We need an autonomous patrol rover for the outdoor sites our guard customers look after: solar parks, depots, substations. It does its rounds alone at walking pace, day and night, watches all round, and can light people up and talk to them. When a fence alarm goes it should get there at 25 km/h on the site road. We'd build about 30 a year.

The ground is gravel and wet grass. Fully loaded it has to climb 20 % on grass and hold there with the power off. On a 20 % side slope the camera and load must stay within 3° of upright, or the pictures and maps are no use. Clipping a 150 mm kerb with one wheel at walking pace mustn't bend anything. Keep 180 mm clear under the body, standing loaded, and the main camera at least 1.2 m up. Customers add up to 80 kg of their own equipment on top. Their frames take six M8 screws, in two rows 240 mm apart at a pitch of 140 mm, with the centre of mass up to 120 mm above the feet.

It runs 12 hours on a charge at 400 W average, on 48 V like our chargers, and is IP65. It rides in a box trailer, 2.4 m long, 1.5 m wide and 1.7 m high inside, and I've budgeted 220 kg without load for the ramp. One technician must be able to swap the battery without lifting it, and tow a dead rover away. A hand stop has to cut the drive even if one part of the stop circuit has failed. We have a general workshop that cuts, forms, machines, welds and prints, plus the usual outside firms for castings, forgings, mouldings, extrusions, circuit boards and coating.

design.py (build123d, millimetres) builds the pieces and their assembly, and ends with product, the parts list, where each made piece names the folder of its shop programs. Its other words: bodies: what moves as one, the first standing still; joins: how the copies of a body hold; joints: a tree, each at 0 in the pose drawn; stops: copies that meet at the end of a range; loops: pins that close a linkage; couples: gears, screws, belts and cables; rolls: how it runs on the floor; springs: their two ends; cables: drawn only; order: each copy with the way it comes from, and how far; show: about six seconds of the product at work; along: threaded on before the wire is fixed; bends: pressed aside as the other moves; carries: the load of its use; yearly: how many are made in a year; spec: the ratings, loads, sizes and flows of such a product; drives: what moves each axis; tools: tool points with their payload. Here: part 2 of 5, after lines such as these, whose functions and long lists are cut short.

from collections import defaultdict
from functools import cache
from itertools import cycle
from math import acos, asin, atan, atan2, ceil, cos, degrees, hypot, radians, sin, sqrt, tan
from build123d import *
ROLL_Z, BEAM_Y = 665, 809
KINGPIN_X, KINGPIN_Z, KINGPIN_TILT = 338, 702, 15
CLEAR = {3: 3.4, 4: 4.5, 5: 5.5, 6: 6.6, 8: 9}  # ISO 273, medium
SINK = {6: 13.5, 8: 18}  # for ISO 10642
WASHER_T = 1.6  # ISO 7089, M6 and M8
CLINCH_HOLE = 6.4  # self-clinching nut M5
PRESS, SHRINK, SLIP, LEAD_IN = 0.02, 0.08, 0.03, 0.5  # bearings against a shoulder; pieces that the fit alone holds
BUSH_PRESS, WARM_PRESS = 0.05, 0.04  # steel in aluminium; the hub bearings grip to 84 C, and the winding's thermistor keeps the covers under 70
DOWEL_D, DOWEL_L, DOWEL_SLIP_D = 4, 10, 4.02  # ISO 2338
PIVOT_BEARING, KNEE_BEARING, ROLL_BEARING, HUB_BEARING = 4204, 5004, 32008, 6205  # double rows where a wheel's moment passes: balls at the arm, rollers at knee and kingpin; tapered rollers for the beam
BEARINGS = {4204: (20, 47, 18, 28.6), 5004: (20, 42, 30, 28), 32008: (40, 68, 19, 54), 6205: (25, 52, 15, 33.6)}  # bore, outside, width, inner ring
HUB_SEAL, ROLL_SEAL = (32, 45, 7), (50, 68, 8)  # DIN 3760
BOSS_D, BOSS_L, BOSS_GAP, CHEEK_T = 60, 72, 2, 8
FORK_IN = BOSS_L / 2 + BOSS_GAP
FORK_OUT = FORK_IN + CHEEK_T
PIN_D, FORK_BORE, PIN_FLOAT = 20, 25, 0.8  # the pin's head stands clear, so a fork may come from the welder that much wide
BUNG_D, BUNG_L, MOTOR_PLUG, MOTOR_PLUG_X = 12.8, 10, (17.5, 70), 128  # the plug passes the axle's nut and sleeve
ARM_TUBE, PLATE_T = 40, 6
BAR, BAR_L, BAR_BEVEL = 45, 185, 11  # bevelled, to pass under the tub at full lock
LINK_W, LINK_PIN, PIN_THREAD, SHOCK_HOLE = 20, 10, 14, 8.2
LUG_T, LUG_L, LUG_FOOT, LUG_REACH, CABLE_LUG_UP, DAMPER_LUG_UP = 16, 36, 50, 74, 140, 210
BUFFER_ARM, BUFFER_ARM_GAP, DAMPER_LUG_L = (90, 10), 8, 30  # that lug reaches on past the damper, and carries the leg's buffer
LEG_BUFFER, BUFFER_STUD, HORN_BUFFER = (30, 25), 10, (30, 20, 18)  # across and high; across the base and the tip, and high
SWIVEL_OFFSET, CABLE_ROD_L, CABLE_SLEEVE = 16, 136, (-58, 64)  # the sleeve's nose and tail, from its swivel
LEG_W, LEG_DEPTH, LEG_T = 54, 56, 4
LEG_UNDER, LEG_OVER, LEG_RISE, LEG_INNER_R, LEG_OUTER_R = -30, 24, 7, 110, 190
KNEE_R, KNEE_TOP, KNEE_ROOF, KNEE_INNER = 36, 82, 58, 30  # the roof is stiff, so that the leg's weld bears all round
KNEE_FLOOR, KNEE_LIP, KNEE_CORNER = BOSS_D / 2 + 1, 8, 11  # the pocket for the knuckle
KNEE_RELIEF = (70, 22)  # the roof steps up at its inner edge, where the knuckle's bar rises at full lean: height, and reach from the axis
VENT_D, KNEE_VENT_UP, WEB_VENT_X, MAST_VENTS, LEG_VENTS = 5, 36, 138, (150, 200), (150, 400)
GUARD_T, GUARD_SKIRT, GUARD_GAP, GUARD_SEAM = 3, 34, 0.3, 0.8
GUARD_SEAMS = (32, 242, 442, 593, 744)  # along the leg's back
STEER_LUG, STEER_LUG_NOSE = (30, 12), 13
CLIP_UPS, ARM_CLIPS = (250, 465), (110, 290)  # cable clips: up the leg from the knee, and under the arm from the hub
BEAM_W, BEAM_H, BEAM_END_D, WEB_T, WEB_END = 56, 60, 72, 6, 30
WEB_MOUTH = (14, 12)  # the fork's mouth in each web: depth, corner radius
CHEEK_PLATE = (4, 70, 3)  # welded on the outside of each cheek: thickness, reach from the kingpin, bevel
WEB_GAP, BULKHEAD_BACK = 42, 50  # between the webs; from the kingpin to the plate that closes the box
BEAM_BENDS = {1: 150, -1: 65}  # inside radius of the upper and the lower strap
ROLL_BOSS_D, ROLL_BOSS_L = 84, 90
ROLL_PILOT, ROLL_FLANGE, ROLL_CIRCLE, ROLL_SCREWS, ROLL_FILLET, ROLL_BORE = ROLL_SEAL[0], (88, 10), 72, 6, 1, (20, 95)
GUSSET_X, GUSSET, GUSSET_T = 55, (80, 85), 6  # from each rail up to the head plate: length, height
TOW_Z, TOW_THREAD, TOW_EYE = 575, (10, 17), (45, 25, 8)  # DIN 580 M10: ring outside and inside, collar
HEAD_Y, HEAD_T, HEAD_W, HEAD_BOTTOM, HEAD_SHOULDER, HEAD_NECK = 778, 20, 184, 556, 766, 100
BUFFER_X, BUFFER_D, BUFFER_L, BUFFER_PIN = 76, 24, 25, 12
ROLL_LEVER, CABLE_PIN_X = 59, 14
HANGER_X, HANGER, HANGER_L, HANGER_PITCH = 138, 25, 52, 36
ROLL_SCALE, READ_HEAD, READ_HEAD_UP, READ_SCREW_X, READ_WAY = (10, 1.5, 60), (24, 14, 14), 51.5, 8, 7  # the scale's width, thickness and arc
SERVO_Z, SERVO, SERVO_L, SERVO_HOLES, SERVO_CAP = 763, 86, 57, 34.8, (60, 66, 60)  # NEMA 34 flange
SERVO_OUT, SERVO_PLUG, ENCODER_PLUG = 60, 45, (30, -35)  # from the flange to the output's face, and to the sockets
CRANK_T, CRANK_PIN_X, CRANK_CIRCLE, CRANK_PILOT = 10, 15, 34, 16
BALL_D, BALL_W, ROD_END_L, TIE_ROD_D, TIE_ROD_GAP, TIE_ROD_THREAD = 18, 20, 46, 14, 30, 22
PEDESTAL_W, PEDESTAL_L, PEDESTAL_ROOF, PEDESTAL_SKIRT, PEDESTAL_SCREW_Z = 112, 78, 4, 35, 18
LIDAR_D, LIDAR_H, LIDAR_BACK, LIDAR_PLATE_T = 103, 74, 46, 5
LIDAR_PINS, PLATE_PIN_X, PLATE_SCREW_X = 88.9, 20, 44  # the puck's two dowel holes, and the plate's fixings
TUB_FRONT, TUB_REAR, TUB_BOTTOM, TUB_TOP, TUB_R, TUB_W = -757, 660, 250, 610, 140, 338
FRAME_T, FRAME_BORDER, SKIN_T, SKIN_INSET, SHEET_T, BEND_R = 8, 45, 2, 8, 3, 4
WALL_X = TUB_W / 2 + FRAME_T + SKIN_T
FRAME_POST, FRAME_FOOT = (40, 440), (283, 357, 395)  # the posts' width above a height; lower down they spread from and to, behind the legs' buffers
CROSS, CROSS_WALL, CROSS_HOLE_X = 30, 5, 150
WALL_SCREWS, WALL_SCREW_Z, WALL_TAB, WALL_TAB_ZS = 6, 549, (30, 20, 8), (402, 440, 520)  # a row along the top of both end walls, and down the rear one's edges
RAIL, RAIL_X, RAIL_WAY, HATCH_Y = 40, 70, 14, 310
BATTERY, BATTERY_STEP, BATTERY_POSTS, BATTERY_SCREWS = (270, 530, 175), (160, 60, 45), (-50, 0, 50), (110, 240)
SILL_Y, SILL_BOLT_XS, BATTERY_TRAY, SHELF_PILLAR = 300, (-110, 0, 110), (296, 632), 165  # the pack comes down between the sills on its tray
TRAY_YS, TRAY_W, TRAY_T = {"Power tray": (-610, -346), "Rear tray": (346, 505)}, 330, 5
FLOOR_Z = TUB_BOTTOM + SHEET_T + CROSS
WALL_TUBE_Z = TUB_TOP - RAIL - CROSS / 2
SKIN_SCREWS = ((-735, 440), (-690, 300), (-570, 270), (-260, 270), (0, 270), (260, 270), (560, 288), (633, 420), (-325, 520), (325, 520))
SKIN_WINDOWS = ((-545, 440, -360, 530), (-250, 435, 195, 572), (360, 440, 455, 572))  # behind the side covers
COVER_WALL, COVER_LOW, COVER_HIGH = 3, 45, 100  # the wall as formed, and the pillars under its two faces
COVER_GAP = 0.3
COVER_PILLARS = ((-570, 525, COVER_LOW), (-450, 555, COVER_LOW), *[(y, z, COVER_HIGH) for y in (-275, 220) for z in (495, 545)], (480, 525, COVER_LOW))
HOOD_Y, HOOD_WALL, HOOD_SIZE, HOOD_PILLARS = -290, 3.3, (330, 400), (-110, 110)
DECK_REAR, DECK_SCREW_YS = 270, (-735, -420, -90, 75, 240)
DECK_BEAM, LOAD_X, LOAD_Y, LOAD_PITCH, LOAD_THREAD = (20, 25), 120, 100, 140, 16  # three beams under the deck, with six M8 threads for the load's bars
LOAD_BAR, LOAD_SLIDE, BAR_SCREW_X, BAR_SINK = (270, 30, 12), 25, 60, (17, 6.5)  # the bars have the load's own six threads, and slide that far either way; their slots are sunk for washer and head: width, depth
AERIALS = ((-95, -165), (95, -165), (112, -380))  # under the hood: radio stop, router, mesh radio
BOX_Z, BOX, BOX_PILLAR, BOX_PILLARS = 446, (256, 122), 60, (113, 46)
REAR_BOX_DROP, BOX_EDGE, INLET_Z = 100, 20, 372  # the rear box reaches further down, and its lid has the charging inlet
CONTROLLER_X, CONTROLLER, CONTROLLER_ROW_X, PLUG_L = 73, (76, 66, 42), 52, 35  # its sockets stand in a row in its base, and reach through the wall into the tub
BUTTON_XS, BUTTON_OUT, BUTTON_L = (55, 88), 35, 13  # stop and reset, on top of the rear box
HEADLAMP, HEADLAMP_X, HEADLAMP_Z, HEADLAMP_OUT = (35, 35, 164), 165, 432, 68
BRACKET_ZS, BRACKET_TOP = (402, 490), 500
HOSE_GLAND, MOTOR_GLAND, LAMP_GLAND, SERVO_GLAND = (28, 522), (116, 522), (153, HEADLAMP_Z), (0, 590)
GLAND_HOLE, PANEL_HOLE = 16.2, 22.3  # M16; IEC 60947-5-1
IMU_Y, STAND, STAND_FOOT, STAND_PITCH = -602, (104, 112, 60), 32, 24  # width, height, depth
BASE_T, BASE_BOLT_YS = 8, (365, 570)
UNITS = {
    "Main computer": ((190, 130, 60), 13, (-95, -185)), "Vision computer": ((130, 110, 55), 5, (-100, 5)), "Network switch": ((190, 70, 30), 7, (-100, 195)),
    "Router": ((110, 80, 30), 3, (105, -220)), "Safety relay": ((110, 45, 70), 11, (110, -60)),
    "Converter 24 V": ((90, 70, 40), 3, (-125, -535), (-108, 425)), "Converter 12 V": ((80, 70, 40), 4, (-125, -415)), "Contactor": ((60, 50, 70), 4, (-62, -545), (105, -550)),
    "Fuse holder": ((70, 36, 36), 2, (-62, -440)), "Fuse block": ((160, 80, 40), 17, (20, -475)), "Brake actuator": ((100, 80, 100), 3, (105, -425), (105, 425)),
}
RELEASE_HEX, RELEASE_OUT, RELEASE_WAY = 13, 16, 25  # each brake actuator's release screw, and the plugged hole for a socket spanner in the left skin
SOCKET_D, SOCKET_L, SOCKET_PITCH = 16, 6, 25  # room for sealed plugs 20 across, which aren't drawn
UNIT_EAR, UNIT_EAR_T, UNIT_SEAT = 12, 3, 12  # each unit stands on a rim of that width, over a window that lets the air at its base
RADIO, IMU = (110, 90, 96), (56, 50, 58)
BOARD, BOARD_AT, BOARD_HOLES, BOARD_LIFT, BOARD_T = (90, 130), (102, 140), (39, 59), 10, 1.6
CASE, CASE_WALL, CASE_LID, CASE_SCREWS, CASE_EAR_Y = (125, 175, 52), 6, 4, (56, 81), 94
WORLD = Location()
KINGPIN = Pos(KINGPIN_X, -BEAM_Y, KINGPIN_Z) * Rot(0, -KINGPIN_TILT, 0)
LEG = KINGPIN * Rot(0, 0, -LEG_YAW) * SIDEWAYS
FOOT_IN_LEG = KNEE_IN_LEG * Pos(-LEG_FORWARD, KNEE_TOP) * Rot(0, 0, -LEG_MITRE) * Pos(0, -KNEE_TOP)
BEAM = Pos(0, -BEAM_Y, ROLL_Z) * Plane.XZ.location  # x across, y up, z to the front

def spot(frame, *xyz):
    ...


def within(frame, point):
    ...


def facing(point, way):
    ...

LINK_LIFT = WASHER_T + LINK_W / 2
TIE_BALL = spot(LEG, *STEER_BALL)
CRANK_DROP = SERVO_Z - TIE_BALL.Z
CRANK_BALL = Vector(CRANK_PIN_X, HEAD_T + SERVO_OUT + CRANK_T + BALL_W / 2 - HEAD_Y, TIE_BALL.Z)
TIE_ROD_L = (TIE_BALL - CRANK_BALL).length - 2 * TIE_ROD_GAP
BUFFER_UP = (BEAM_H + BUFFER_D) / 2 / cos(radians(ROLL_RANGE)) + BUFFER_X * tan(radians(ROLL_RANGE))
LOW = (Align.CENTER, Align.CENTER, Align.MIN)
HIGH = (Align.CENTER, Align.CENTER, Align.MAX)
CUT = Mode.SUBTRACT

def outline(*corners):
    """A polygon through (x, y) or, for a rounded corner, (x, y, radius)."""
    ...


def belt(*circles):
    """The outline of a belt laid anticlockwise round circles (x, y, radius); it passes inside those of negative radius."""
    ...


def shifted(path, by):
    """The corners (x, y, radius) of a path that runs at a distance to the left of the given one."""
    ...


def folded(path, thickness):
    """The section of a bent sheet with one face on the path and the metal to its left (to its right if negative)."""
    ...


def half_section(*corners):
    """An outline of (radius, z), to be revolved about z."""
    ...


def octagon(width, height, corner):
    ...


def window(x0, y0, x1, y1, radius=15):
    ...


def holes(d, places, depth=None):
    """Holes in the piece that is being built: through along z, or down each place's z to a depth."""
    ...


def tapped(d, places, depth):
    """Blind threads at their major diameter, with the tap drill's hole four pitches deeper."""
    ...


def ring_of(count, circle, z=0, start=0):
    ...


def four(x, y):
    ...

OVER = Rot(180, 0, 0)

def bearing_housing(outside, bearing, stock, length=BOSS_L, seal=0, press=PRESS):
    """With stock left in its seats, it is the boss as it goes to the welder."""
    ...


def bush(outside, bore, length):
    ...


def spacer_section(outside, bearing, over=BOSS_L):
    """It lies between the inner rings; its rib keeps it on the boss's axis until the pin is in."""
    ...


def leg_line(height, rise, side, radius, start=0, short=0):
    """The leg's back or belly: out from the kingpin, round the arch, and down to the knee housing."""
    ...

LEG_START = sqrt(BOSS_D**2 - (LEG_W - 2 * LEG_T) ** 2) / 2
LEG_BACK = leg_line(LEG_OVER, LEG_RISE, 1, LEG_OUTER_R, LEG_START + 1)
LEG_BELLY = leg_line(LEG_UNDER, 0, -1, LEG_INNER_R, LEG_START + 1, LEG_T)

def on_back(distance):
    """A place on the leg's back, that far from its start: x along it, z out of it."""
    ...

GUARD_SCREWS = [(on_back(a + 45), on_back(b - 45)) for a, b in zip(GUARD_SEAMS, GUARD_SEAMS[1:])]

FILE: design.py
@cache
def make_leg_side():
    with BuildPart() as side:
        extrude(outline(*leg_line(LEG_OVER, LEG_RISE, 1, LEG_OUTER_R, LEG_START), *leg_line(LEG_UNDER, 0, -1, LEG_INNER_R, LEG_START)[::-1]), LEG_T / 2, both=True)
    return side.part


@cache
def make_leg_back():
    with BuildPart() as back:
        extrude(folded(LEG_BACK, -LEG_T), LEG_W / 2 - LEG_T, both=True)
        holes(BOSS_D + 1, [Pos(0, LEG_OVER - LEG_T / 2) * Rot(0, 0, LEG_RISE) * Rot(90, 0, 0)])
        holes(4, [at * Pos(0, 0, 1) for pair in GUARD_SCREWS for at in pair], LEG_T + 2)
    return back.part


@cache
def make_leg_belly():
    with BuildPart() as belly:
        extrude(folded(LEG_BELLY, LEG_T), LEG_W / 2 - LEG_T, both=True)
        holes(BOSS_D + 0.2, [Rot(90, 0, 0)])
        for d, ups in ((4, CLIP_UPS), (VENT_D, LEG_VENTS)):
            holes(d, [FOOT_IN_LEG * facing((-LEG_DEPTH / 2, up, 0), (-1, 0, 0)) for up in ups], LEG_T)
    return belly.part


def guard(number):
    """A length of the channel that covers the leg's back, from its upper seam along x."""
    half, local = LEG_W / 2 + GUARD_GAP, on_back(GUARD_SEAMS[number]).inverse()
    outside = shifted(LEG_BACK, GUARD_T)
    with BuildPart() as piece:
        extrude(local * outline(*outside, *shifted(LEG_BACK, GUARD_T - GUARD_SKIRT)[::-1]), half + GUARD_T, both=True)
        chamfer([edge for edge in piece.edges() if edge.length > 2 * GUARD_SKIRT and min(edge.distance_to(spot(local, *outside[k][:2], s * (half + GUARD_T))) for k in (0, -1) for s in (-1, 1)) < 1e-3], 2.5)
        extrude(local * outline(*LEG_BACK, *shifted(LEG_BACK, -GUARD_SKIRT)[::-1]), half, both=True, mode=CUT)
        split(bisect_by=Plane.YZ, keep=Keep.TOP)
        split(bisect_by=Plane(local * on_back(GUARD_SEAMS[number + 1] - GUARD_SEAM) * Rot(0, 90, 0)), keep=Keep.BOTTOM)
        holes(CLEAR[4], [local * at * Pos(0, 0, GUARD_T + 1) for at in GUARD_SCREWS[number]], GUARD_T + 2)
    return piece.part


@cache
def make_upper_guard():
    return guard(0)


@cache
def make_middle_guard():
    return guard(1)


@cache
def make_lower_guard():
    return guard(2)


@cache
def make_knee_housing():
    """x along the lean axis, y to the roof; open toward the body."""
    with BuildPart() as housing:
        extrude(Plane.ZY * belt((0, 0, KNEE_R), (KNEE_R - 6, KNEE_TOP - 6, 6), (3 - KNEE_INNER, KNEE_TOP - 3, 3)), FORK_OUT, both=True)
        with BuildSketch(Plane.XY.offset(KNEE_FLOOR)), Locations((0, KNEE_ROOF)):
            RectangleRounded(2 * FORK_IN, KNEE_ROOF + 2 * KNEE_R, KNEE_CORNER, align=(Align.CENTER, Align.MAX))
        extrude(amount=-2 * KNEE_R, mode=CUT)
        with BuildSketch(Plane.XY.offset(-KNEE_RELIEF[1])), Locations((0, KNEE_RELIEF[0])):
            RectangleRounded(2 * FORK_IN, KNEE_ROOF, KNEE_CORNER, align=(Align.CENTER, Align.MAX))
        extrude(amount=-KNEE_R, mode=CUT)
        with BuildSketch(), Locations((0, -KNEE_LIP)):
            RectangleRounded(2 * FORK_IN, 2 * KNEE_R, KNEE_CORNER, align=(Align.CENTER, Align.MAX))
        extrude(amount=2 * KNEE_R, mode=CUT)
        holes(FORK_BORE, [Rot(0, 90, 0)])
        holes(VENT_D, [Pos(0, KNEE_VENT_UP, KNEE_R)], KNEE_R - KNEE_FLOOR)
    return housing.part


LUG_STAND = LUG_REACH + (LUG_T - LEG_W) / 2
LUG_HEEL = Pos(BAR / 2 - LUG_FOOT, LUG_REACH + LUG_T / 2) * Rot(180, 0, 0)


@cache
def make_link_lug():
    """An angle that stands over the leg's belly and reaches round the guard; from its heel, x runs along the lean axis and y to the leg."""
    with BuildPart() as lug:
        extrude(outline((0, 0), (LUG_FOOT, 0), (LUG_FOOT, LUG_T), (LUG_T, LUG_T), (LUG_T, LUG_STAND), (0, LUG_STAND)), LUG_L / 2, both=True)
        tapped(8, [facing((LUG_FOOT, LUG_T / 2, 0), (1, 0, 0))], PIN_THREAD)
    return lug.part


LEG_BUFFER_AT = facing((BUFFER_ARM[0] - LEG_BUFFER[0] / 2, -BUFFER_ARM_GAP - BUFFER_ARM[1], 0), (0, -1, 0))


@cache
def make_damper_lug():
    """Like the link lug, with an arm on the side of the tub."""
    length, inner, outer = BUFFER_ARM[0], -BUFFER_ARM_GAP, -BUFFER_ARM_GAP - BUFFER_ARM[1]
    with BuildPart() as lug:
        extrude(outline((0, outer), (length, outer), (length, inner), (LUG_FOOT, inner), (LUG_FOOT, LUG_T), (LUG_T, LUG_T), (LUG_T, LUG_STAND), (0, LUG_STAND)), DAMPER_LUG_L / 2, both=True)
        tapped(8, [facing((LUG_FOOT, LUG_T / 2, 0), (1, 0, 0))], PIN_THREAD)
        holes(8, [LEG_BUFFER_AT], BUFFER_ARM[1])
    return lug.part


@cache
def make_leg_buffer():
    d, height = LEG_BUFFER
    with BuildPart() as buffer:
        revolve(half_section((0, -BUFFER_STUD), (4, -BUFFER_STUD), (4, 0), (d / 2, 0), (d / 2, height, 6), (0, height)), Axis.Z)
    return buffer.part


@cache
def make_horn_buffer():
    """The shock's bolt clamps its steel washer, and the head lies deep in it."""
    base, tip, height = HORN_BUFFER
    with BuildPart() as buffer:
        revolve(half_section((4.2, 0), (base / 2, 0), (base / 2, 3), (tip / 2, height, 2), (7, height), (7, WASHER_T), (4.2, WASHER_T)), Axis.Z)
    return buffer.part


LEG_OUT = spot(LEG, 0, 0, 1) - LEG.position
STEER_MITRE = degrees(asin(LEG_OUT.Z))
STEER_LUG_AT = Plane(TIE_BALL - Vector(0, 0, BALL_W / 2 + STEER_LUG[1] / 2), x_dir=(LEG_OUT.X, LEG_OUT.Y, 0), z_dir=(0, 0, 1)).location
STEER_LUG_L = (-LEG_W / 2 - within(LEG, STEER_LUG_AT.position).Z) / cos(radians(STEER_MITRE))


@cache
def make_steering_lug():
    """Level, with its end sawn to lie on the leg's leaning side."""
    half = STEER_LUG[1] / 2
    slant = half * tan(radians(STEER_MITRE))
    with BuildPart() as lug:
        extrude(Plane.XZ * outline((-STEER_LUG_NOSE, -half), (STEER_LUG_L + slant, -half), (STEER_LUG_L - slant, half), (-STEER_LUG_NOSE, half)), STEER_LUG[0] / 2, both=True)
        holes(8, [WORLD])
    return lug.part


@cache
def make_cable_clip():
    """A double saddle, open below: it is screwed on over the lines once they are laid."""
    with BuildPart() as clip:
        with BuildSketch(Plane.XZ):
            with Locations((-16, 0), (16, 0)):
                RectangleRounded(20, 30.4, 7.7)
            Rectangle(24, 4)
            with Locations((-16, 0), (16, 0)):
                RectangleRounded(17, 27.4, 6.2, mode=CUT)
            Rectangle(60, 20, align=(Align.CENTER, Align.MAX), mode=CUT)
        extrude(amount=6, both=True)
        holes(CLEAR[4], [WORLD])
    return clip.part


PLUG_UNDER_ARM = (-(ARM_TUBE + MOTOR_PLUG[0]) / 2, -12.5)


@cache
def make_cable_tie():
    """Round the arm and the motor's plug."""
    half, (drop, side) = ARM_TUBE / 2, PLUG_UNDER_ARM
    with BuildPart() as tie:
        for thickness, mode in ((1.3, Mode.ADD), (0.05, CUT)):
            extrude(belt((half, -half, thickness), (half, half, thickness), (-half, half, thickness), (side, drop, MOTOR_PLUG[0] / 2 + thickness)), 2.4, both=True, mode=mode)
    return tie.part


# ================================================================ beam: x across from the roll axis, y up, z to the front
KINGPIN_IN_BEAM = BEAM.inverse() * KINGPIN


def strap_line(side, start, past):
    """The outer face of the upper (1) or lower (-1) strap: level, then square to the kingpin."""
    eye, end = spot(KINGPIN_IN_BEAM, 0, 0, side * FORK_OUT), spot(KINGPIN_IN_BEAM, past, 0, side * FORK_OUT)
    level = side * BEAM_H / 2
    return [(start, level), (eye.X - (eye.Y - level) / tan(radians(KINGPIN_TILT)), level, BEAM_BENDS[side] + CHEEK_T * (side < 0)), (end.X, end.Y)]


STRAP_START = sqrt(ROLL_BOSS_D**2 - (BEAM_H - 2 * CHEEK_T) ** 2) / 2
HANGER_FACE = HEAD_Y + 2 * LINK_LIFT - BEAM_Y
HANGER_SCREWS = [(s * HANGER_PITCH / 2, HANGER / 2) for s in (-1, 1)]


def strap(side):
    with BuildPart() as piece:
        extrude(folded(strap_line(side, STRAP_START, 0), -side * CHEEK_T), BEAM_W / 2, both=True)
        with Locations(KINGPIN_IN_BEAM * Pos(0, 0, side * (FORK_IN + CHEEK_T / 2))):
            Cylinder(BEAM_END_D / 2, CHEEK_T)
        fillet([edge for edge in piece.edges() if abs(edge.length - CHEEK_T) < 1e-3 and abs(abs(edge.center().Z) - BEAM_W / 2) < 1e-3 and abs(within(KINGPIN_IN_BEAM, edge.center()).X + sqrt(BEAM_END_D**2 - BEAM_W**2) / 2) < 1e-3], 30)
        holes(FORK_BORE, [KINGPIN_IN_BEAM])
        if side < 0:
            holes(6, [facing((HANGER_X + x, -BEAM_H / 2, HANGER_FACE + z), (0, -1, 0)) for x, z in HANGER_SCREWS], CHEEK_T)
    return piece.part


@cache
def make_upper_strap():
    return strap(1)


@cache
def make_lower_strap():
    return strap(-1)


@cache
def make_lower_strap_left():
    with BuildPart() as piece:
        add(mirror(make_lower_strap(), Plane.XY, mode=Mode.PRIVATE))
    return piece.part


@cache
def make_cheek_plate():
    """Lies on a cheek's outer face, x away from the beam, and is bevelled all round for its weld; the 8 of the strap alone would yield at a kerb."""
    thickness, reach, bevel = CHEEK_PLATE
    half, corner = BEAM_W / 2, 8
    with BuildPart() as plate:
        extrude(belt((0, 0, half), (corner - reach, half - corner, corner), (corner - reach, corner - half, corner)), thickness)
        chamfer(plate.faces().sort_by(Axis.Z)[-1].edges(), bevel)
        holes(FORK_BORE, [WORLD])
    return plate.part


@cache
def make_beam_web():
    upper, lower = (shifted(strap_line(side, 0, -WEB_END), -side * CHEEK_T) for side in (1, -1))
    with BuildPart() as web:
        extrude(outline((STRAP_START + 1, upper[0][1]), *upper[1:], *lower[:0:-1], (STRAP_START + 1, lower[0][1])), WEB_T / 2, both=True)
        with BuildSketch(Plane(KINGPIN_IN_BEAM * Pos(-WEB_END, 0) * Rot(90, 0, 0))):
            RectangleRounded(2 * WEB_MOUTH[0], 2 * FORK_IN - 2 * WEB_T, WEB_MOUTH[1])
        extrude(amount=WEB_T, both=True, mode=CUT)
        holes(ROLL_BOSS_D, [WORLD])
        holes(VENT_D, [(WEB_VENT_X, -5)])
    return web.part


@cache
def make_beam_bulkhead():
    """Welded all round behind the fork, it keeps the box square when the kingpin twists it."""
    with BuildPart() as bulkhead:
        Box(2 * FORK_IN, WEB_GAP, WEB_T, align=LOW)
    return bulkhead.part


ROLL_STACK = ROLL_BOSS_L - 2 * ROLL_SEAL[2]  # over both cones
ROLL_WASHER_T = 10


@cache
def make_roll_boss(stock=0):
    with BuildPart() as boss:
        revolve(bearing_housing(ROLL_BOSS_D, ROLL_BEARING, stock, ROLL_BOSS_L, ROLL_SEAL[2], WARM_PRESS), Axis.Z)
    return boss.part


@cache
def make_roll_spacer():
    """Faced to suit its pair, so that the tightened nut leaves the rollers without play."""
    with BuildPart() as spacer:
        revolve(spacer_section(48, ROLL_BEARING, ROLL_STACK), Axis.Z)
    return spacer.part


@cache
def make_roll_shaft():
    """Its pilot passes the head plate, carries the inner seal's lip, and ends in a filleted shoulder."""
    r, pilot, flange, back = (BEARINGS[ROLL_BEARING][0] - SLIP) / 2, (ROLL_PILOT - SLIP) / 2, ROLL_FLANGE[0] / 2, -HEAD_T - ROLL_FLANGE[1]
    shoulder = BOSS_GAP + ROLL_SEAL[2]
    end, tip = shoulder + ROLL_STACK - 1, shoulder + ROLL_STACK + ROLL_WASHER_T + 17
    with BuildPart() as shaft:
        revolve(half_section((0, back), (flange - 1, back), (flange, back + 1), (flange, -HEAD_T), (pilot, -HEAD_T), (pilot, shoulder - 2), (pilot - 1, shoulder), (r, shoulder, ROLL_FILLET),
                             (r, end - 2), (r - 1, end), (6, end), (6, tip - 1), (5, tip), (0, tip)), Axis.Z)
        holes(ROLL_BORE[0], [Pos(0, 0, back) * OVER], ROLL_BORE[1])
        with Locations((0, 0, back + ROLL_BORE[1])):
            Cone(ROLL_BORE[0] / 2, 0, ROLL_BORE[0] / 2 * tan(radians(20)), align=LOW, mode=CUT)
        holes(CLEAR[8], ring_of(ROLL_SCREWS, ROLL_CIRCLE))
    return shaft.part


@cache
def make_roll_washer():
    """Its spigot clamps the outer cone and carries the outer seal's lip."""
    spigot, rim = ROLL_SEAL[0] / 2, ROLL_SEAL[2] + 1
    with BuildPart() as washer:
        revolve(half_section((6.5, 0), (spigot - 1, 0), (spigot, 2), (spigot, rim), (33, rim), (33, rim + 4), (31, rim + 6), (25, rim + 6), (22, ROLL_WASHER_T), (6.5, ROLL_WASHER_T)), Axis.Z)
    return washer.part


@cache
def make_cable_hanger():
    """A block under the beam, y down, z to the front."""
    with BuildPart() as hanger:
        Box(HANGER_L, HANGER, HANGER, align=(Align.CENTER, Align.MIN, Align.MIN))
        tapped(8, [Pos(0, -HANGER_PIN) * OVER], PIN_THREAD)
        holes(CLEAR[6], [facing((x, 0, z), (0, -1, 0)) for x, z in HANGER_SCREWS], HANGER)
    return hanger.part


@cache
def make_roll_scale():
    """A magnetic strip on top of the roll boss."""
    (width, thickness, arc), r = ROLL_SCALE, ROLL_BOSS_D / 2
    with BuildPart() as strip:
        revolve(Plane.XZ.rotated((0, 0, 90 - arc / 2)) * outline((r, 0), (r + thickness, 0), (r + thickness, width), (r, width)), Axis.Z, arc)
    return strip.part


@cache
def make_roll_encoder():
    """It reads the scale under it; its lead leaves through the head plate."""
    with BuildPart() as head:
        Box(*READ_HEAD, align=LOW)
        fillet(head.edges().filter_by(Axis.Z), 2)
        holes(CLEAR[3], [(-READ_SCREW_X, 0), (READ_SCREW_X, 0)])
    return head.part


HANGER_PIN = BEAM_H / 2 - ROLL_LEVER + SWIVEL_OFFSET


# ================================================================ steering
SERVO_UP = SERVO_Z - ROLL_Z
SERVO_TOP = SERVO / 2 + 6


@cache
def make_servo_case():
    """z points from its flange to the cap over the motor."""
    with BuildPart() as case:
        extrude(octagon(SERVO, SERVO, 6), -SERVO_L)
        extrude(octagon(*SERVO_CAP[:2], 15), SERVO_CAP[2])
        chamfer(case.faces().sort_by(Axis.Z)[-1].edges(), 6)
        holes(50.2, [Pos(0, 0, -SERVO_L) * OVER], 12)
        holes(6, four(SERVO_HOLES, SERVO_HOLES), 16)
        with Locations(facing((0, -SERVO / 2, -SERVO_PLUG), (0, -1, 0))):
            Cylinder(8, 10, align=LOW)
        with Locations(facing((ENCODER_PLUG[0], -SERVO / 2, ENCODER_PLUG[1]), (0, -1, 0))):
            Cylinder(5, 10, align=LOW)
    return case.part


@cache
def make_servo_output():
    with BuildPart() as output:
        Cylinder(25, SERVO_OUT - SERVO_L + 11.9, align=HIGH)
        Cylinder((CRANK_PILOT - SLIP) / 2, 4, align=LOW)
        holes(6, ring_of(4, CRANK_CIRCLE, start=45), 12)
    return output.part


@cache
def make_steering_crank():
    with BuildPart() as crank:
        extrude(belt((0, 0, 27), (-CRANK_PIN_X, -CRANK_DROP, 12), (CRANK_PIN_X, -CRANK_DROP, 12)), CRANK_T)
        holes(CRANK_PILOT, [WORLD])
        holes(CLEAR[6], ring_of(4, CRANK_CIRCLE, start=45))
        holes(8, [(x, -CRANK_DROP) for x in (-CRANK_PIN_X, CRANK_PIN_X)])
    return crank.part


@cache
def make_tie_rod():
    with BuildPart() as rod:
        Cylinder(TIE_ROD_D / 2, TIE_ROD_L, align=LOW)
        chamfer(rod.edges().filter_by(GeomType.CIRCLE), LEAD_IN)
        tapped(8, [OVER, Pos(0, 0, TIE_ROD_L)], TIE_ROD_THREAD)
    return rod.part


@cache
def make_rod_end():
    with BuildPart() as end:
        Cylinder(13, 8)
        with Locations(facing((10, 0, 0), (1, 0, 0))):
            Cylinder(4, ROD_END_L - 10, align=LOW)
        Sphere(BALL_D / 2 + 0.04, mode=CUT)
    return end.part


@cache
def make_rod_end_ball():
    with BuildPart() as ball:
        Sphere(BALL_D / 2)
        Cylinder(5.5, BALL_W)
        holes(8.05, [WORLD])
    return ball.part


@cache
def make_roll_buffer():
    with BuildPart() as buffer:
        Cylinder(BUFFER_D / 2, BUFFER_L, align=LOW)
        fillet(buffer.edges().sort_by(Axis.Z)[-1], 2)
        holes(BUFFER_PIN, [WORLD])
    return buffer.part


# ================================================================ frame and tub: side pieces lie with x to the rear and y up
def tub_line(inset):
    r = TUB_R - inset
    return [(TUB_FRONT + inset, TUB_TOP), (TUB_FRONT + inset, TUB_BOTTOM + inset, r), (TUB_REAR - inset, TUB_BOTTOM + inset, r), (TUB_REAR - inset, TUB_TOP)]


@cache
def make_side_frame():
    front, rear, low, high, post = TUB_FRONT + FRAME_BORDER, TUB_REAR - FRAME_BORDER, TUB_BOTTOM + FRAME_BORDER, TUB_TOP - FRAME_BORDER + 10, HATCH_Y + CROSS / 2
    corner, (width, waist), (inner, outer, foot) = TUB_R - FRAME_BORDER, FRAME_POST, FRAME_FOOT
    middle = [(inner, FLOOR_Z - 1, 15), (inner, foot, 30), (post - width / 2, waist, 30), (post - width / 2, high, 20)]
    edge = [(post + width / 2, high, 20), (post + width / 2, waist, 30), (outer, foot, 30), (outer, low, 20)]
    with BuildPart() as side:
        with BuildSketch():
            add(outline(*tub_line(0)))
            # with a skin off, these windows give the way to fuses and plugs
            add(outline(*middle, *[(-y, z, radius) for y, z, radius in middle[::-1]]), mode=CUT)
            for s, end in ((-1, front), (1, rear)):
                add(outline(*[(s * y, z, radius) for y, z, radius in edge], (end, low, corner), (end, high, 20)), mode=CUT)
        extrude(amount=FRAME_T / 2, both=True)
        holes(5, SKIN_SCREWS)
        tapped(4, [facing((y, TUB_TOP, 0), (0, 1, 0)) for y in DECK_SCREW_YS], 10)
    return side.part


@cache
def make_side_skin():
    with BuildPart() as skin:
        extrude(outline(*tub_line(SKIN_INSET)), SKIN_T / 2, both=True)
        holes(CLEAR[5], SKIN_SCREWS)
        holes(CLINCH_HOLE, [at[:2] for at in COVER_PILLARS])
        for corners in SKIN_WINDOWS:
            extrude(window(*corners), SKIN_T, both=True, mode=CUT)
    return skin.part


@cache
def make_side_skin_left():
    with BuildPart() as skin:
        add(make_side_skin())
        holes(RELEASE_WAY, RELEASES)
    return skin.part


@cache
def make_blanking_plug():
    """Its bead snaps behind the skin."""
    r = RELEASE_WAY / 2
    with BuildPart() as plug:
        revolve(half_section((0, 0), (r - 2, 0), (r - 2, -SKIN_T - 3), (r - 1, -SKIN_T - 3), (r + 0.8, -SKIN_T - 0.5), (r + 0.8, -SKIN_T), (r, -SKIN_T), (r, 0), (r + 3, 0), (r + 2, 2), (0, 2)), Axis.Z)
    return plug.part


WALL_SCREW_XS = [CROSS_HOLE_X * (2 * k / (WALL_SCREWS - 1) - 1) for k in range(WALL_SCREWS)]


def cross_tube(threads):
    with BuildPart() as tube:
        with BuildSketch(Plane.YZ):
            Rectangle(CROSS, CROSS)
            Rectangle(CROSS - 2 * CROSS_WALL, CROSS - 2 * CROSS_WALL, mode=CUT)
        extrude(amount=TUB_W / 2, both=True)
        holes(5, threads)
    return tube.part


@cache
def make_cross_tube():
    return cross_tube([(-CROSS_HOLE_X, 0), (CROSS_HOLE_X, 0)])


@cache
def make_wall_tube():
    return cross_tube([(x, WALL_SCREW_Z - WALL_TUBE_Z) for x in WALL_SCREW_XS])


@cache
def make_wall_tab():
    """x runs from its thread to the side frame; the wall lies on z = 0."""
    with BuildPart() as tab:
        with Locations((TUB_W / 2 - CROSS_HOLE_X, 0)):
            Box(*WALL_TAB, align=(Align.MAX, Align.CENTER, Align.MAX))
        holes(5, [WORLD])
    return tab.part


@cache
def make_sill():
    """A solid cross bar: the battery's tray is bolted under it, and the shelf stands on it."""
    with BuildPart() as sill:
        Box(TUB_W, CROSS, CROSS)
        tapped(8, [Pos(x, 0, -CROSS / 2) * OVER for x in SILL_BOLT_XS], 18)
        tapped(5, [Pos(s * CROSS_HOLE_X, 0, CROSS / 2) for s in (-1, 1)], 12)
    return sill.part


RAIL_L = HEAD_Y - HEAD_T - HATCH_Y
STAND_SCREWS = four(RAIL_X, STAND_PITCH / 2)


@cache
def make_rail():
    """y runs from the hatch to the head plate; the mast's screws pass its lower wall and clamp the upper one, which is tapped for the sensor stand."""
    with BuildPart() as rail:
        with BuildSketch(Plane.XZ):
            Rectangle(RAIL, RAIL)
            Rectangle(RAIL - 2 * CROSS_WALL, RAIL - 2 * CROSS_WALL, mode=CUT)
        extrude(amount=-RAIL_L)
        holes(CLEAR[8], [(0, y - HATCH_Y, RAIL / 2) for y in BASE_BOLT_YS], CROSS_WALL)
        holes(5, [(0, -IMU_Y - HATCH_Y + s * STAND_PITCH / 2, RAIL / 2) for s in (-1, 1)], CROSS_WALL)
        holes(RAIL_WAY, [Pos(0, y - HATCH_Y, -RAIL / 2) * OVER for y in BASE_BOLT_YS], CROSS_WALL)
    return rail.part


@cache
def make_head_plate():
    """Its outer face is z = 0, the roll axis its origin."""
    w, neck, bottom, shoulder, top = HEAD_W / 2, HEAD_NECK / 2, HEAD_BOTTOM - ROLL_Z, HEAD_SHOULDER - ROLL_Z, SERVO_UP + SERVO_TOP
    side = [(w + 6, bottom, 8), (w + 6, TUB_TOP - ROLL_Z + 12, 20), (neck + 10, 0, 30), (w, shoulder - 34, 12), (w, shoulder, 12), (neck, shoulder, 8.5), (neck, top, 1)]
    with BuildPart() as plate:
        extrude(outline(*side, *[(-c[0], *c[1:]) for c in side[::-1]]), -HEAD_T)
        with BuildSketch() as opening:
            add(Pos(0, SERVO_UP) * octagon(SERVO_CAP[0] + 2, SERVO_CAP[1] + 2, 15))
            fillet(opening.vertices(), 8.5)
        extrude(amount=-HEAD_T, mode=CUT)
        holes(ROLL_PILOT, [WORLD])
        holes(8, ring_of(ROLL_SCREWS, ROLL_CIRCLE))
        holes(TOW_THREAD[0], [(0, TOW_Z - ROLL_Z)])  # for the tow eye
        holes(8, [(-CABLE_PIN_X, -ROLL_LEVER), (CABLE_PIN_X, -ROLL_LEVER)])
        holes(READ_WAY, [(0, READ_HEAD_UP)])
        tapped(3, [(-READ_SCREW_X, READ_HEAD_UP), (READ_SCREW_X, READ_HEAD_UP)], 8)
        holes(10, [(-BUFFER_X, BUFFER_UP), (BUFFER_X, BUFFER_UP)])
        with Locations(*[(x, SERVO_UP + y) for x, y in four(SERVO_HOLES, SERVO_HOLES)]):
            CounterSinkHole(CLEAR[6] / 2, SINK[6] / 2, counter_sink_angle=90)
        tapped(4, [facing((s * neck, SERVO_UP + PEDESTAL_SCREW_Z, -HEAD_T / 2), (s, 0, 0)) for s in (-1, 1)], 9)
        tapped(5, [facing((s * PLATE_SCREW_X, top, -HEAD_T / 2), (0, 1, 0)) for s in (-1, 1)], 11)
        holes(DOWEL_SLIP_D, [facing((s * PLATE_PIN_X, top, -HEAD_T / 2), (0, 1, 0)) for s in (-1, 1)], DOWEL_L)
    return plate.part


@cache
def make_head_gusset():
    """x runs along its rail from the head plate, y up; its corner clears the rail's weld."""
    length, height = GUSSET
    with BuildPart() as gusset:
        extrude(outline((8, 0), (length, 0), (length, 6), (6, height), (0, height), (0, 8)), GUSSET_T / 2, both=True)
    return gusset.part


@cache
def make_tow_eye():
    """DIN 580, from the face that it is screwed against."""
    outside, inside, collar = TOW_EYE
    with BuildPart() as eye:
        with Locations(Pos(0, 0, outside / 2 + 1) * Rot(90, 0, 0)):
            Torus((outside + inside) / 4, (outside - inside) / 4)
        Cylinder(inside / 2, collar, align=LOW)
        Cylinder(TOW_THREAD[0] / 2, TOW_THREAD[1], align=HIGH)
    return eye.part


FLOOR_TUBE_YS = [y for ys in TRAY_YS.values() for y in ys]
WALLS = (Pos(0, TUB_FRONT, 0) * Plane.XZ.location, Pos(0, TUB_REAR, 0) * Rot(0, 0, 180) * Plane.XZ.location)  # x across, y up, z outward
BOX_SCREWS = [(x, s * (CONTROLLER[0] + UNIT_EAR) / 2) for x in (-CONTROLLER_X, CONTROLLER_X) for s in (-1, 1)]
BOX_WAY = (2 * CONTROLLER_ROW_X + 24, CONTROLLER[0])  # for the controllers' sockets and their plugs
WALL_GLANDS = [[(s * x, z) for x, z in (HOSE_GLAND, MOTOR_GLAND, *more) for s in (-1, 1)] for more in ([LAMP_GLAND], [])]
BRACKET_SCREWS = [(s * CROSS_HOLE_X, z) for s in (-1, 1) for z in BRACKET_ZS]

WALL_FIXINGS = [[(x, WALL_SCREW_Z) for x in WALL_SCREW_XS] + [(s * CROSS_HOLE_X, z) for s in (-1, 1) for z in zs] for zs in ((), WALL_TAB_ZS)]  # front, rear
BELLY_W = TUB_W - 1
LID_PILLARS = [four(*BOX_PILLARS) + more for more in ([(-BOX_PILLARS[0], 0), (BOX_PILLARS[0], 0)], [(0, BOX_PILLARS[1])])]  # front, rear


@cache
def make_belly():
    with BuildPart() as belly:
        extrude(Plane.YZ * folded(tub_line(0), SHEET_T), BELLY_W / 2, both=True)
        holes(CLEAR[5], [Pos(s * CROSS_HOLE_X, y, TUB_BOTTOM) * OVER for y in FLOOR_TUBE_YS for s in (-1, 1)], SHEET_T)
        with BuildSketch(Plane.XY.offset(TUB_BOTTOM)):
            RectangleRounded(BATTERY_TRAY[0] + 2, BATTERY_TRAY[1] + 2, 9)
        extrude(amount=SHEET_T, mode=CUT)
        for wall, glands, pillars, fixings in zip(WALLS, WALL_GLANDS, LID_PILLARS, WALL_FIXINGS):
            with BuildSketch(Plane(wall)):
                with Locations((-RAIL_X, TUB_TOP), (RAIL_X, TUB_TOP)):
                    Rectangle(RAIL + 2, 2 * RAIL + 2)
                with Locations((0, BOX_Z)):
                    RectangleRounded(*BOX_WAY, 8)
            extrude(amount=-SHEET_T, mode=CUT)
            holes(CLEAR[5], [wall * Pos(at) for at in fixings], SHEET_T)
            holes(CLINCH_HOLE, [wall * Pos(x, BOX_Z + z) for x, z in pillars + BOX_SCREWS], SHEET_T)
            holes(GLAND_HOLE, [wall * Pos(at) for at in glands], SHEET_T)
        holes(CLINCH_HOLE, [WALLS[0] * Pos(at) for at in BRACKET_SCREWS], SHEET_T)
        holes(GLAND_HOLE, [WALLS[1] * Pos(SERVO_GLAND)], SHEET_T)
    return belly.part


def faceted(facets, inset, radius, skirt):
    """A block that reaches the skirt's depth under z = 0 and is cut back to planes (point, outward normal), each moved in by the inset, with rounded creases."""
    with BuildPart() as block:
        with Locations((0, 0, -25)):
            Box(2000, 2000, 200, align=LOW)
        for point, normal in facets:
            split(bisect_by=Plane(Vector(point), z_dir=normal).offset(-inset), keep=Keep.BOTTOM)
        fillet([edge for edge in block.edges() if edge.center().Z > -24.9], radius - inset)
        split(bisect_by=Plane.XY.offset(-skirt), keep=Keep.TOP)
    return block.part


def slope(a, b, spread, height):
    """The facet that falls from the edge a to b of a face at that height to z = 0, spread further out on its right."""
    way = (Vector(b) - Vector(a)).normalized()
    return (*a, height), (way.Y * height, -way.X * height, spread)


def side_cover_form(inset, skirt=-COVER_GAP):
    low, high = COVER_LOW + COVER_WALL, COVER_HIGH + COVER_WALL
    flank = [((0, 0, low), (0, 0, 1)), slope((-735, 512), (-600, 466), 34, low), slope((-600, 462), (500, 462), 44, low), slope((505, 462), (605, 492), 40, low), slope((596, 492), (596, 560), 36, low),
             slope((636, 578), (-460, 578), 32, low), slope((-460, 580), (-735, 560), 42, low), slope((-722, 560), (-722, 512), 18, low), ((-610, 0, low), (-22, 0, 120))]
    bulge = [((0, 0, high), (0, 0, 1)), slope((-350, 468), (250, 468), 62, high), slope((250, 468), (250, 572), 80, high), slope((250, 572), (-350, 572), 37, high), slope((-350, 572), (-350, 468), 95, high)]
    with BuildPart() as form:
        add(faceted(flank, inset, 12, skirt))
        add(faceted(bulge, inset, 18, skirt))
    return form.part


@cache
def make_side_cover():
    with BuildPart() as cover:
        add(side_cover_form(0))
        add(side_cover_form(COVER_WALL), mode=CUT)
        holes(CLEAR[5], [at[:2] for at in COVER_PILLARS])
    return cover.part


@cache
def make_side_cover_right():
    with BuildPart() as cover:
        add(mirror(make_side_cover(), Plane.YZ, mode=Mode.PRIVATE))
    return cover.part


def hood_form(inset, skirt=-COVER_GAP):
    height, x, y = COVER_LOW + HOOD_WALL, HOOD_SIZE[0] / 2 - 22, HOOD_SIZE[1] / 2 - 32
    top = [(x, -y), (x, y), (-x, y), (-x, -y)]
    return faceted([((0, 0, height), (0, 0, 1)), *[slope(a, b, spread, height) for a, b, spread in zip(top, top[1:] + top[:1], (22, 32, 22, 32))]], inset, 35, skirt)


@cache
def make_hood():
    """Plastic, so that the aerials under it can send."""
    with BuildPart() as hood:
        add(hood_form(0))
        add(hood_form(HOOD_WALL), mode=CUT)
        holes(CLEAR[5], [(0, y) for y in HOOD_PILLARS])
    return hood.part


DECK_WAYS = ((0, HEAD_T + SERVO_PLUG + 5 - HEAD_Y), (0, IMU_Y - 46), (18, IMU_Y + 80), (-18, IMU_Y + 80))  # servo, lidar, and the inertial unit's data and supply
DECK_BEAM_YS = [LOAD_Y + k * LOAD_PITCH for k in (-1, 0, 1)]


@cache
def make_deck():
    w = WALL_X
    with BuildPart() as deck:
        with BuildSketch():
            add(outline((-w, TUB_FRONT, 4), (w, TUB_FRONT, 4), (w, DECK_REAR - 1), (-w, DECK_REAR - 1)))
            with Locations((0, HOOD_Y + 10)):  # under the hood
                RectangleRounded(280, 150, 15, mode=CUT)
            with Locations((-GUSSET_X, TUB_FRONT), (GUSSET_X, TUB_FRONT)):  # round the gussets and their welds
                RectangleRounded(GUSSET_T + 12, 2 * GUSSET[0] + 10, 4, mode=CUT)
            with Locations((-w, CRANK_BALL.Y - 5), (w, CRANK_BALL.Y - 5)):  # the tie rods dip here when the roll buffers give
                RectangleRounded(16, 60, 4, mode=CUT)
        extrude(amount=SHEET_T)
        holes(CLEAR[4], [(s * (TUB_W + FRAME_T) / 2, y) for s in (-1, 1) for y in DECK_SCREW_YS])
        holes(CLEAR[5], [(x, IMU_Y + y) for x, y in STAND_SCREWS])
        holes(CLINCH_HOLE, [(0, HOOD_Y + y) for y in HOOD_PILLARS])
        holes(GLAND_HOLE, DECK_WAYS)
        holes(PANEL_HOLE, AERIALS)
        holes(CLEAR[8], [(s * BAR_SCREW_X, y) for s in (-1, 1) for y in DECK_BEAM_YS])
    return deck.part


@cache
def make_deck_beam():
    """Stitch-welded under the deck, from side frame to side frame."""
    with BuildPart() as beam:
        Box(TUB_W - 2, *DECK_BEAM, align=HIGH)
        tapped(8, [Pos(s * BAR_SCREW_X, 0) for s in (-1, 1)], LOAD_THREAD)
    return beam.part


@cache
def make_load_bar():
    """It lies on the deck over a beam and carries two feet of the load; its slots let the load slide sideways until the body hangs level."""
    height, (width, depth) = LOAD_BAR[2], BAR_SINK
    with BuildPart() as bar:
        Box(*LOAD_BAR, align=LOW)
        for across, floor in ((CLEAR[8], 0), (width, height - depth)):
            with BuildSketch(Plane.XY.offset(floor)), Locations((-BAR_SCREW_X, 0), (BAR_SCREW_X, 0)):
                SlotOverall(2 * LOAD_SLIDE + across, across)
            extrude(amount=height, mode=CUT)
        holes(8, [(-LOAD_X, 0), (LOAD_X, 0)])
    return bar.part


@cache
def make_sensor_stand():
    width, height, depth = STAND
    with BuildPart() as stand:
        side = [(-width / 2 - STAND_FOOT, 0), (SHEET_T - width / 2, 0, BEND_R + SHEET_T), (SHEET_T - width / 2, height - SHEET_T, BEND_R)]
        extrude(Plane.XZ * folded([*side, *[(-c[0], *c[1:]) for c in side[::-1]]], SHEET_T), depth / 2, both=True)
        holes(CLEAR[5], [(*at, SHEET_T) for at in STAND_SCREWS], SHEET_T)
        holes(CLINCH_HOLE, [(x, 0, height) for x in ears(IMU)], SHEET_T)
    return stand.part


LOW_PILLARS = [(s * (BOX[0] / 2 - BOX_EDGE), BOX_EDGE - BOX[1] / 2 - REAR_BOX_DROP) for s in (-1, 0, 1)]
BUTTONS = [facing((x, BOX[1] / 2, BUTTON_OUT), (0, 1, 0)) for x in BUTTON_XS]


def drive_box(drop):
    """A folded tray for two motor controllers; its back lies on the tub's wall, which cools them, and its open corners drain it."""
    w, h, r = BOX[0] / 2, (BOX[1] + drop) / 2, BEND_R + SHEET_T
    top, middle = SHEET_T + BOX_PILLAR, Pos(0, -drop / 2)
    with BuildPart() as box:
        extrude(middle * (Plane.XZ * folded([(-w, top), (-w, 0, r), (w, 0, r), (w, top)], SHEET_T)), h - r - 1, both=True)
        extrude(middle * (Plane.YZ * folded([(-h, top), (-h, 0, r), (h, 0, r), (h, top)], SHEET_T)), w - r - 1, both=True)
        with BuildSketch():
            RectangleRounded(*BOX_WAY, 8)
        extrude(amount=SHEET_T, mode=CUT)
        holes(CLEAR[5], LID_PILLARS[bool(drop)] + BOX_SCREWS)
        if drop:
            holes(CLINCH_HOLE, LOW_PILLARS)
            holes(GLAND_HOLE, BUTTONS, SHEET_T)
    return box.part


def box_lid(drop):
    with BuildPart() as lid:
        with BuildSketch(), Locations((0, -drop / 2)):
            RectangleRounded(BOX[0] - 3, BOX[1] + drop - 3, 4)
        extrude(amount=SHEET_T)
        holes(CLEAR[5], LID_PILLARS[bool(drop)] + LOW_PILLARS * bool(drop))
        if drop:
            holes(PANEL_HOLE, [(0, INLET_Z - BOX_Z)])
    return lid.part


@cache
def make_front_box():
    return drive_box(0)


@cache
def make_front_lid():
    return box_lid(0)


@cache
def make_rear_box():
    return drive_box(REAR_BOX_DROP)


@cache
def make_rear_lid():
    return box_lid(REAR_BOX_DROP)


BRACKET_OUT = HEADLAMP_X + HEADLAMP[0] / 2 + SHEET_T
LAMP_SCREW_ZS = (HEADLAMP_Z - 60, HEADLAMP_Z + 20)


@cache
def make_headlamp_bracket():
    """x across, y up, z out from the wall."""
    with BuildPart() as bracket:
        with Locations((0, BRACKET_TOP)):
            add(extrude(Plane.XZ * folded([(CROSS_HOLE_X - 16, 0), (BRACKET_OUT, 0, BEND_R + SHEET_T), (BRACKET_OUT, HEADLAMP_OUT + 9)], SHEET_T), BRACKET_TOP - HEADLAMP_Z + HEADLAMP[2] / 2, dir=(0, -1, 0), mode=Mode.PRIVATE))
        holes(CLEAR[5], [(CROSS_HOLE_X, z) for z in BRACKET_ZS])
        holes(23, [LAMP_GLAND])
        holes(CLEAR[5], [facing((BRACKET_OUT, z, HEADLAMP_OUT), (1, 0, 0)) for z in LAMP_SCREW_ZS], SHEET_T)
    return bracket.part


@cache
def make_headlamp_bracket_right():
    with BuildPart() as bracket:
        add(mirror(make_headlamp_bracket(), Plane.YZ, mode=Mode.PRIVATE))
    return bracket.part


@cache
def make_headlamp():
    with BuildPart() as lamp:
        Box(HEADLAMP[0], HEADLAMP[2], HEADLAMP[1])
        fillet(lamp.edges().filter_by(Axis.Y), 4)
        with Locations((0, 0, HEADLAMP[1] / 2)):
            Box(HEADLAMP[0] - 12, HEADLAMP[2] - 14, 2, mode=CUT)
        holes(5, [facing((s * HEADLAMP[0] / 2, z - HEADLAMP_Z, 0), (s, 0, 0)) for z in LAMP_SCREW_ZS for s in (-1, 1)], 10)
    return lamp.part


@cache
def make_pedestal():
    """A hood over a steering servo, on the servo's axis; z points outward from the head plate's face."""
    w, inner, top = PEDESTAL_W / 2, HEAD_NECK / 2 + 0.3, SERVO_TOP - 0.5
    ceiling = top - PEDESTAL_ROOF
    cap_w, cap_h = SERVO_CAP[0] / 2 + 1, SERVO_CAP[1] / 2 + 1
    with BuildPart() as hood:
        extrude(Pos(0, 0, 5) * outline((-w, -PEDESTAL_SKIRT), (w, -PEDESTAL_SKIRT), (w, top - 13, 6), (w - 12, top, 6), (12 - w, top, 6), (-w, top - 13, 6)), -PEDESTAL_L)
        chamfer([edge for edge in hood.faces().sort_by(Axis.Z)[-1].edges() if edge.center().Y > -PEDESTAL_SKIRT + 1], 3)
        extrude(Pos(0, 0, 0.3) * outline((-inner, -SERVO), (inner, -SERVO), (inner, ceiling - 11), (inner - 11, ceiling), (11 - inner, ceiling), (-inner, ceiling - 11)), -PEDESTAL_L, mode=CUT)
        extrude(outline((-cap_w, -SERVO), (cap_w, -SERVO), (cap_w, cap_h - 15), (cap_w - 15, cap_h), (15 - cap_w, cap_h), (-cap_w, cap_h - 15)), 6, mode=CUT)
        with Locations((0, HEAD_SHOULDER - SERVO_Z + 7, -HEAD_T / 2)):
            Box(2 * PEDESTAL_W, SERVO, HEAD_T + 0.6, align=(Align.CENTER, Align.MAX, Align.CENTER), mode=CUT)
        with Locations((0, 0, -HEAD_T / 2)):  # the head plate reaches through the roof to the lidar's plate
            Box(2 * inner, 2 * SERVO_TOP, HEAD_T + 0.6, mode=CUT)
        holes(CLEAR[4], [facing((s * w, PEDESTAL_SCREW_Z, -HEAD_T / 2), (s, 0, 0)) for s in (-1, 1)], 8)
        holes(14, [facing((0, top, -LIDAR_BACK), (0, 1, 0))], PEDESTAL_ROOF)
    return hood.part


PLATE_PINS, PLATE_SCREWS = ([(s * x, HEAD_T / 2) for s in (-1, 1)] for x in (PLATE_PIN_X, PLATE_SCREW_X))
LIDAR_DOWELS = [(s * LIDAR_PINS / 2, 0) for s in (-1, 1)]
PIN_PAIR = ("Dowel", "Diamond pin")


@cache
def make_lidar_plate():
    """Dowelled on the head plate's top edge, y toward the body; it comes off with the lidar on it and goes back true."""
    w, back = PEDESTAL_W / 2 - 2, LIDAR_BACK + LIDAR_D / 2 + 1
    with BuildPart() as plate:
        extrude(outline((-w, -6, 6), (w, -6, 6), (w, back, 12), (-w, back, 12)), LIDAR_PLATE_T)
        holes(CLEAR[5], PLATE_SCREWS)
        holes(CLEAR[6], [(0, LIDAR_BACK)])
        holes(DOWEL_D, PLATE_PINS + [(x, LIDAR_BACK + y) for x, y in LIDAR_DOWELS])
    return plate.part


@cache
def make_lidar():
    r = LIDAR_D / 2
    with BuildPart() as lidar:
        revolve(half_section((0, 0), (r, 0, 2), (r, 26), (r - 5, 26), (r - 5, LIDAR_H - 7), (r, LIDAR_H - 7), (r, LIDAR_H, 3), (0, LIDAR_H)), Axis.Z)
        with Locations((0, 0, LIDAR_H)), PolarLocations(r, 48):
            Box(1.6, 1.5, 10, mode=CUT)
        holes(6, [OVER], 10)
        holes(DOWEL_SLIP_D, [Pos(at) * OVER for at in LIDAR_DOWELS], DOWEL_L - LIDAR_PLATE_T + 1)
        with Locations(facing((0, r - 2, 12), (0, 1, 0))):
            Cylinder(6, 12, align=LOW)
    return lidar.part


@cache
def make_lidar_window():
    with BuildPart() as window:
        revolve(bush(LIDAR_D - 3, LIDAR_D - 10, LIDAR_H - 33), Axis.Z)
    return window.part


# ================================================================ inside the tub
def ears(size):
    return [s * (size[0] + UNIT_EAR) / 2 for s in (-1, 1)]


def sockets(size, count, on_top=False):
    """The mouths of a unit's sockets, in rows on its -y side or its top; z points out of them."""
    length, width, height = size
    rows = ceil(count / ((length - SOCKET_D - 8) // SOCKET_PITCH + 1))
    across = ceil(count / rows)
    face = Pos(0, 0, height) if on_top else Pos(0, -width / 2, height / 2) * Rot(90, 0, 0)
    return [face * Pos((k % across - (across - 1) / 2) * SOCKET_PITCH, (k // across - (rows - 1) / 2) * SOCKET_PITCH, SOCKET_L) for k in range(count)]


def on_tray(name):
    return abs(UNITS[name][2][1]) > HATCH_Y


def units_on(plate):
    """The units that the shelf or a tray carries: name, size and place."""
    return [(name, size, at) for name, (size, _, *spots) in UNITS.items() for at in spots if plate == ("Power tray" if at[1] < -HATCH_Y else "Rear tray" if at[1] > HATCH_Y else "Shelf")]


def cased(size, mouths, fins=0):
    """A bought unit: its case along x, an ear at each end, and its sockets."""
    length, width, height = size
    with BuildPart() as unit:
        Box(length, width, height, align=LOW)
        fillet(unit.edges().filter_by(Axis.Z), 4)
        Box(length + 2 * UNIT_EAR, min(width - 8, 40), UNIT_EAR_T, align=LOW)
        if fins:
            with Locations((0, 0, height)), GridLocations(1, (width - 12) / fins, 1, fins):
                Box(length, 4, 16, mode=CUT)
        with Locations(*mouths):
            Cylinder(SOCKET_D / 2, SOCKET_L + 10, align=HIGH)
        holes(CLEAR[5], [(x, 0) for x in ears(size)])
    return unit.part


@cache
def make_unit(name):
    size, count = UNITS[name][:2]
    return cased(size, sockets(size, count, on_tray(name)), 10 if "computer" in name else 6 if "Converter" in name else 0)


ACTUATOR, _, *ACTUATOR_SPOTS = UNITS["Brake actuator"]
RELEASES = [(y, FLOOR_Z + TRAY_T + ACTUATOR[2] / 2) for _, y in ACTUATOR_SPOTS]


@cache
def make_brake_actuator():
    """Its release screw winds the spring back and holds it there, without any supply."""
    with BuildPart() as actuator:
        add(make_unit("Brake actuator"))
        with BuildSketch(Plane.XZ.offset(-ACTUATOR[1] / 2)), Locations((0, ACTUATOR[2] / 2)):
            RegularPolygon(RELEASE_HEX / 2, 6, major_radius=False)
        extrude(amount=-RELEASE_OUT)
    return actuator.part


CONTROLLER_SOCKETS = [Pos(k * SOCKET_PITCH, CONTROLLER_ROW_X - CONTROLLER_X, -2 * SHEET_T - SOCKET_L) * OVER for k in (-1, 0, 1)]


@cache
def make_motor_controller():
    return cased(CONTROLLER, CONTROLLER_SOCKETS, 6)


@cache
def make_inertial_unit():
    return cased(IMU, sockets(IMU, 2))


@cache
def make_mesh_radio():
    return cased(RADIO, sockets(RADIO, 2), 8)


BATTERY_Z = TUB_BOTTOM + SHEET_T
BATTERY_SOCKETS = [facing((x, BATTERY_STEP[1] - BATTERY[1] / 2 - SOCKET_L, BATTERY[2] - BATTERY_STEP[2] / 2), (0, -1, 0)) for x in BATTERY_POSTS]
SILL_BOLTS = [(x, s * SILL_Y) for s in (-1, 1) for x in SILL_BOLT_XS]


@cache
def make_battery():
    """Its plugs lie in a step, so that it comes down with them in; it has two grips in each side."""
    width, length, height = BATTERY
    with BuildPart() as battery:
        Box(width, length, height, align=LOW)
        fillet(battery.edges().filter_by(Axis.Z), 8)
        with Locations((0, -length / 2, height)):
            Box(*BATTERY_STEP, align=(Align.CENTER, Align.MIN, Align.MAX), mode=CUT)
        with Locations(*BATTERY_SOCKETS):
            Cylinder(10, SOCKET_L, align=HIGH)
        with Locations(*[(x, y, height - 40) for x, y in four(width / 2, length / 4)]):
            Box(40, 110, 30, mode=CUT)
        holes(8, [Pos(at) * OVER for at in four(*BATTERY_SCREWS)], 18)
    return battery.part


@cache
def make_battery_tray():
    """It closes the belly. With the rover at rest, a jack lowers it straight down, so nothing swings the body."""
    with BuildPart() as tray:
        with BuildSketch():
            RectangleRounded(*BATTERY_TRAY, 8)
        extrude(amount=-TRAY_T)
        holes(CLEAR[8], four(*BATTERY_SCREWS) + SILL_BOLTS)
    return tray.part


def unit_holes(plate):
    return [(x, y + ear) for _, size, (x, y) in units_on(plate) for ear in ears(size)]


def unit_windows(footprints):
    for (length, width, _), (x, y) in footprints:
        if width > 4 * UNIT_SEAT + 8:
            extrude(Pos(x, y) * window(*(s * (size / 2 - UNIT_SEAT) for s in (-1, 1) for size in (width, length)), 8), TRAY_T, mode=CUT)


CASE_EARS = [(x, s * CASE_EAR_Y) for x in (-40, 40) for s in (-1, 1)]
SHELF_Z = FLOOR_Z + SHELF_PILLAR


@cache
def make_shelf():
    with BuildPart() as shelf:
        with BuildSketch():
            RectangleRounded(TRAY_W, 2 * HATCH_Y - 3, 8)
        extrude(amount=TRAY_T)
        unit_windows([unit[1:] for unit in units_on("Shelf")] + [((CASE[1], CASE[0], CASE[2]), BOARD_AT)])
        holes(CLEAR[5], four(CROSS_HOLE_X, SILL_Y))
        holes(5, unit_holes("Shelf") + [(BOARD_AT[0] + x, BOARD_AT[1] + y) for x, y in CASE_EARS])
    return shelf.part


def unit_tray(name):
    front, rear = TRAY_YS[name]
    with BuildPart() as tray:
        with BuildSketch(), Locations((0, (front + rear) / 2)):
            RectangleRounded(TRAY_W, rear - front + CROSS, 8)
        extrude(amount=TRAY_T)
        unit_windows(unit[1:] for unit in units_on(name))
        holes(CLEAR[5], [(s * CROSS_HOLE_X, y) for s in (-1, 1) for y in (front, rear)])
        holes(5, unit_holes(name))
    return tray.part


@cache
def make_power_tray():
    return unit_tray("Power tray")


@cache
def make_rear_tray():
    return unit_tray("Rear tray")


@cache
def make_switch_board():
    with BuildPart() as board:
        with BuildSketch():
            RectangleRounded(*BOARD, 3)
        extrude(amount=BOARD_T)
        holes(3.2, four(*BOARD_HOLES))
    return board.part


def case_band(width, z, height, mode=Mode.ADD):
    """A band along the middle of the case's wall, inside its corner screws."""
    with BuildSketch(Plane.XY.offset(z), mode=Mode.PRIVATE) as band:
        for side, how in ((width, Mode.ADD), (-width, CUT)):
            RectangleRounded(CASE[0] - CASE_WALL + side, CASE[1] - CASE_WALL + side, 27 + side / 2, mode=how)
    extrude(band.sketch, height, mode=mode)


@cache
def make_board_case():
    width, length, height = CASE
    with BuildPart() as case:
        with BuildSketch():
            RectangleRounded(width, length, 6)
        extrude(amount=height)
        Box(100, 2 * CASE_EAR_Y + UNIT_EAR, UNIT_EAR_T, align=LOW)
        with BuildSketch(Plane.XY.offset(UNIT_EAR_T)):
            RectangleRounded(width - 2 * CASE_WALL, length - 2 * CASE_WALL, 24)
        extrude(amount=height, mode=CUT)
        with Locations(*four(*BOARD_HOLES)):
            Cylinder(3.5, BOARD_LIFT, align=LOW)
        case_band(3, height, -1.5, CUT)
        holes(3, [(*at, BOARD_LIFT) for at in four(*BOARD_HOLES)], 7)
        holes(4, [(*at, height) for at in four(*CASE_SCREWS)], 10)
        holes(CLEAR[5], CASE_EARS)
    return case.part
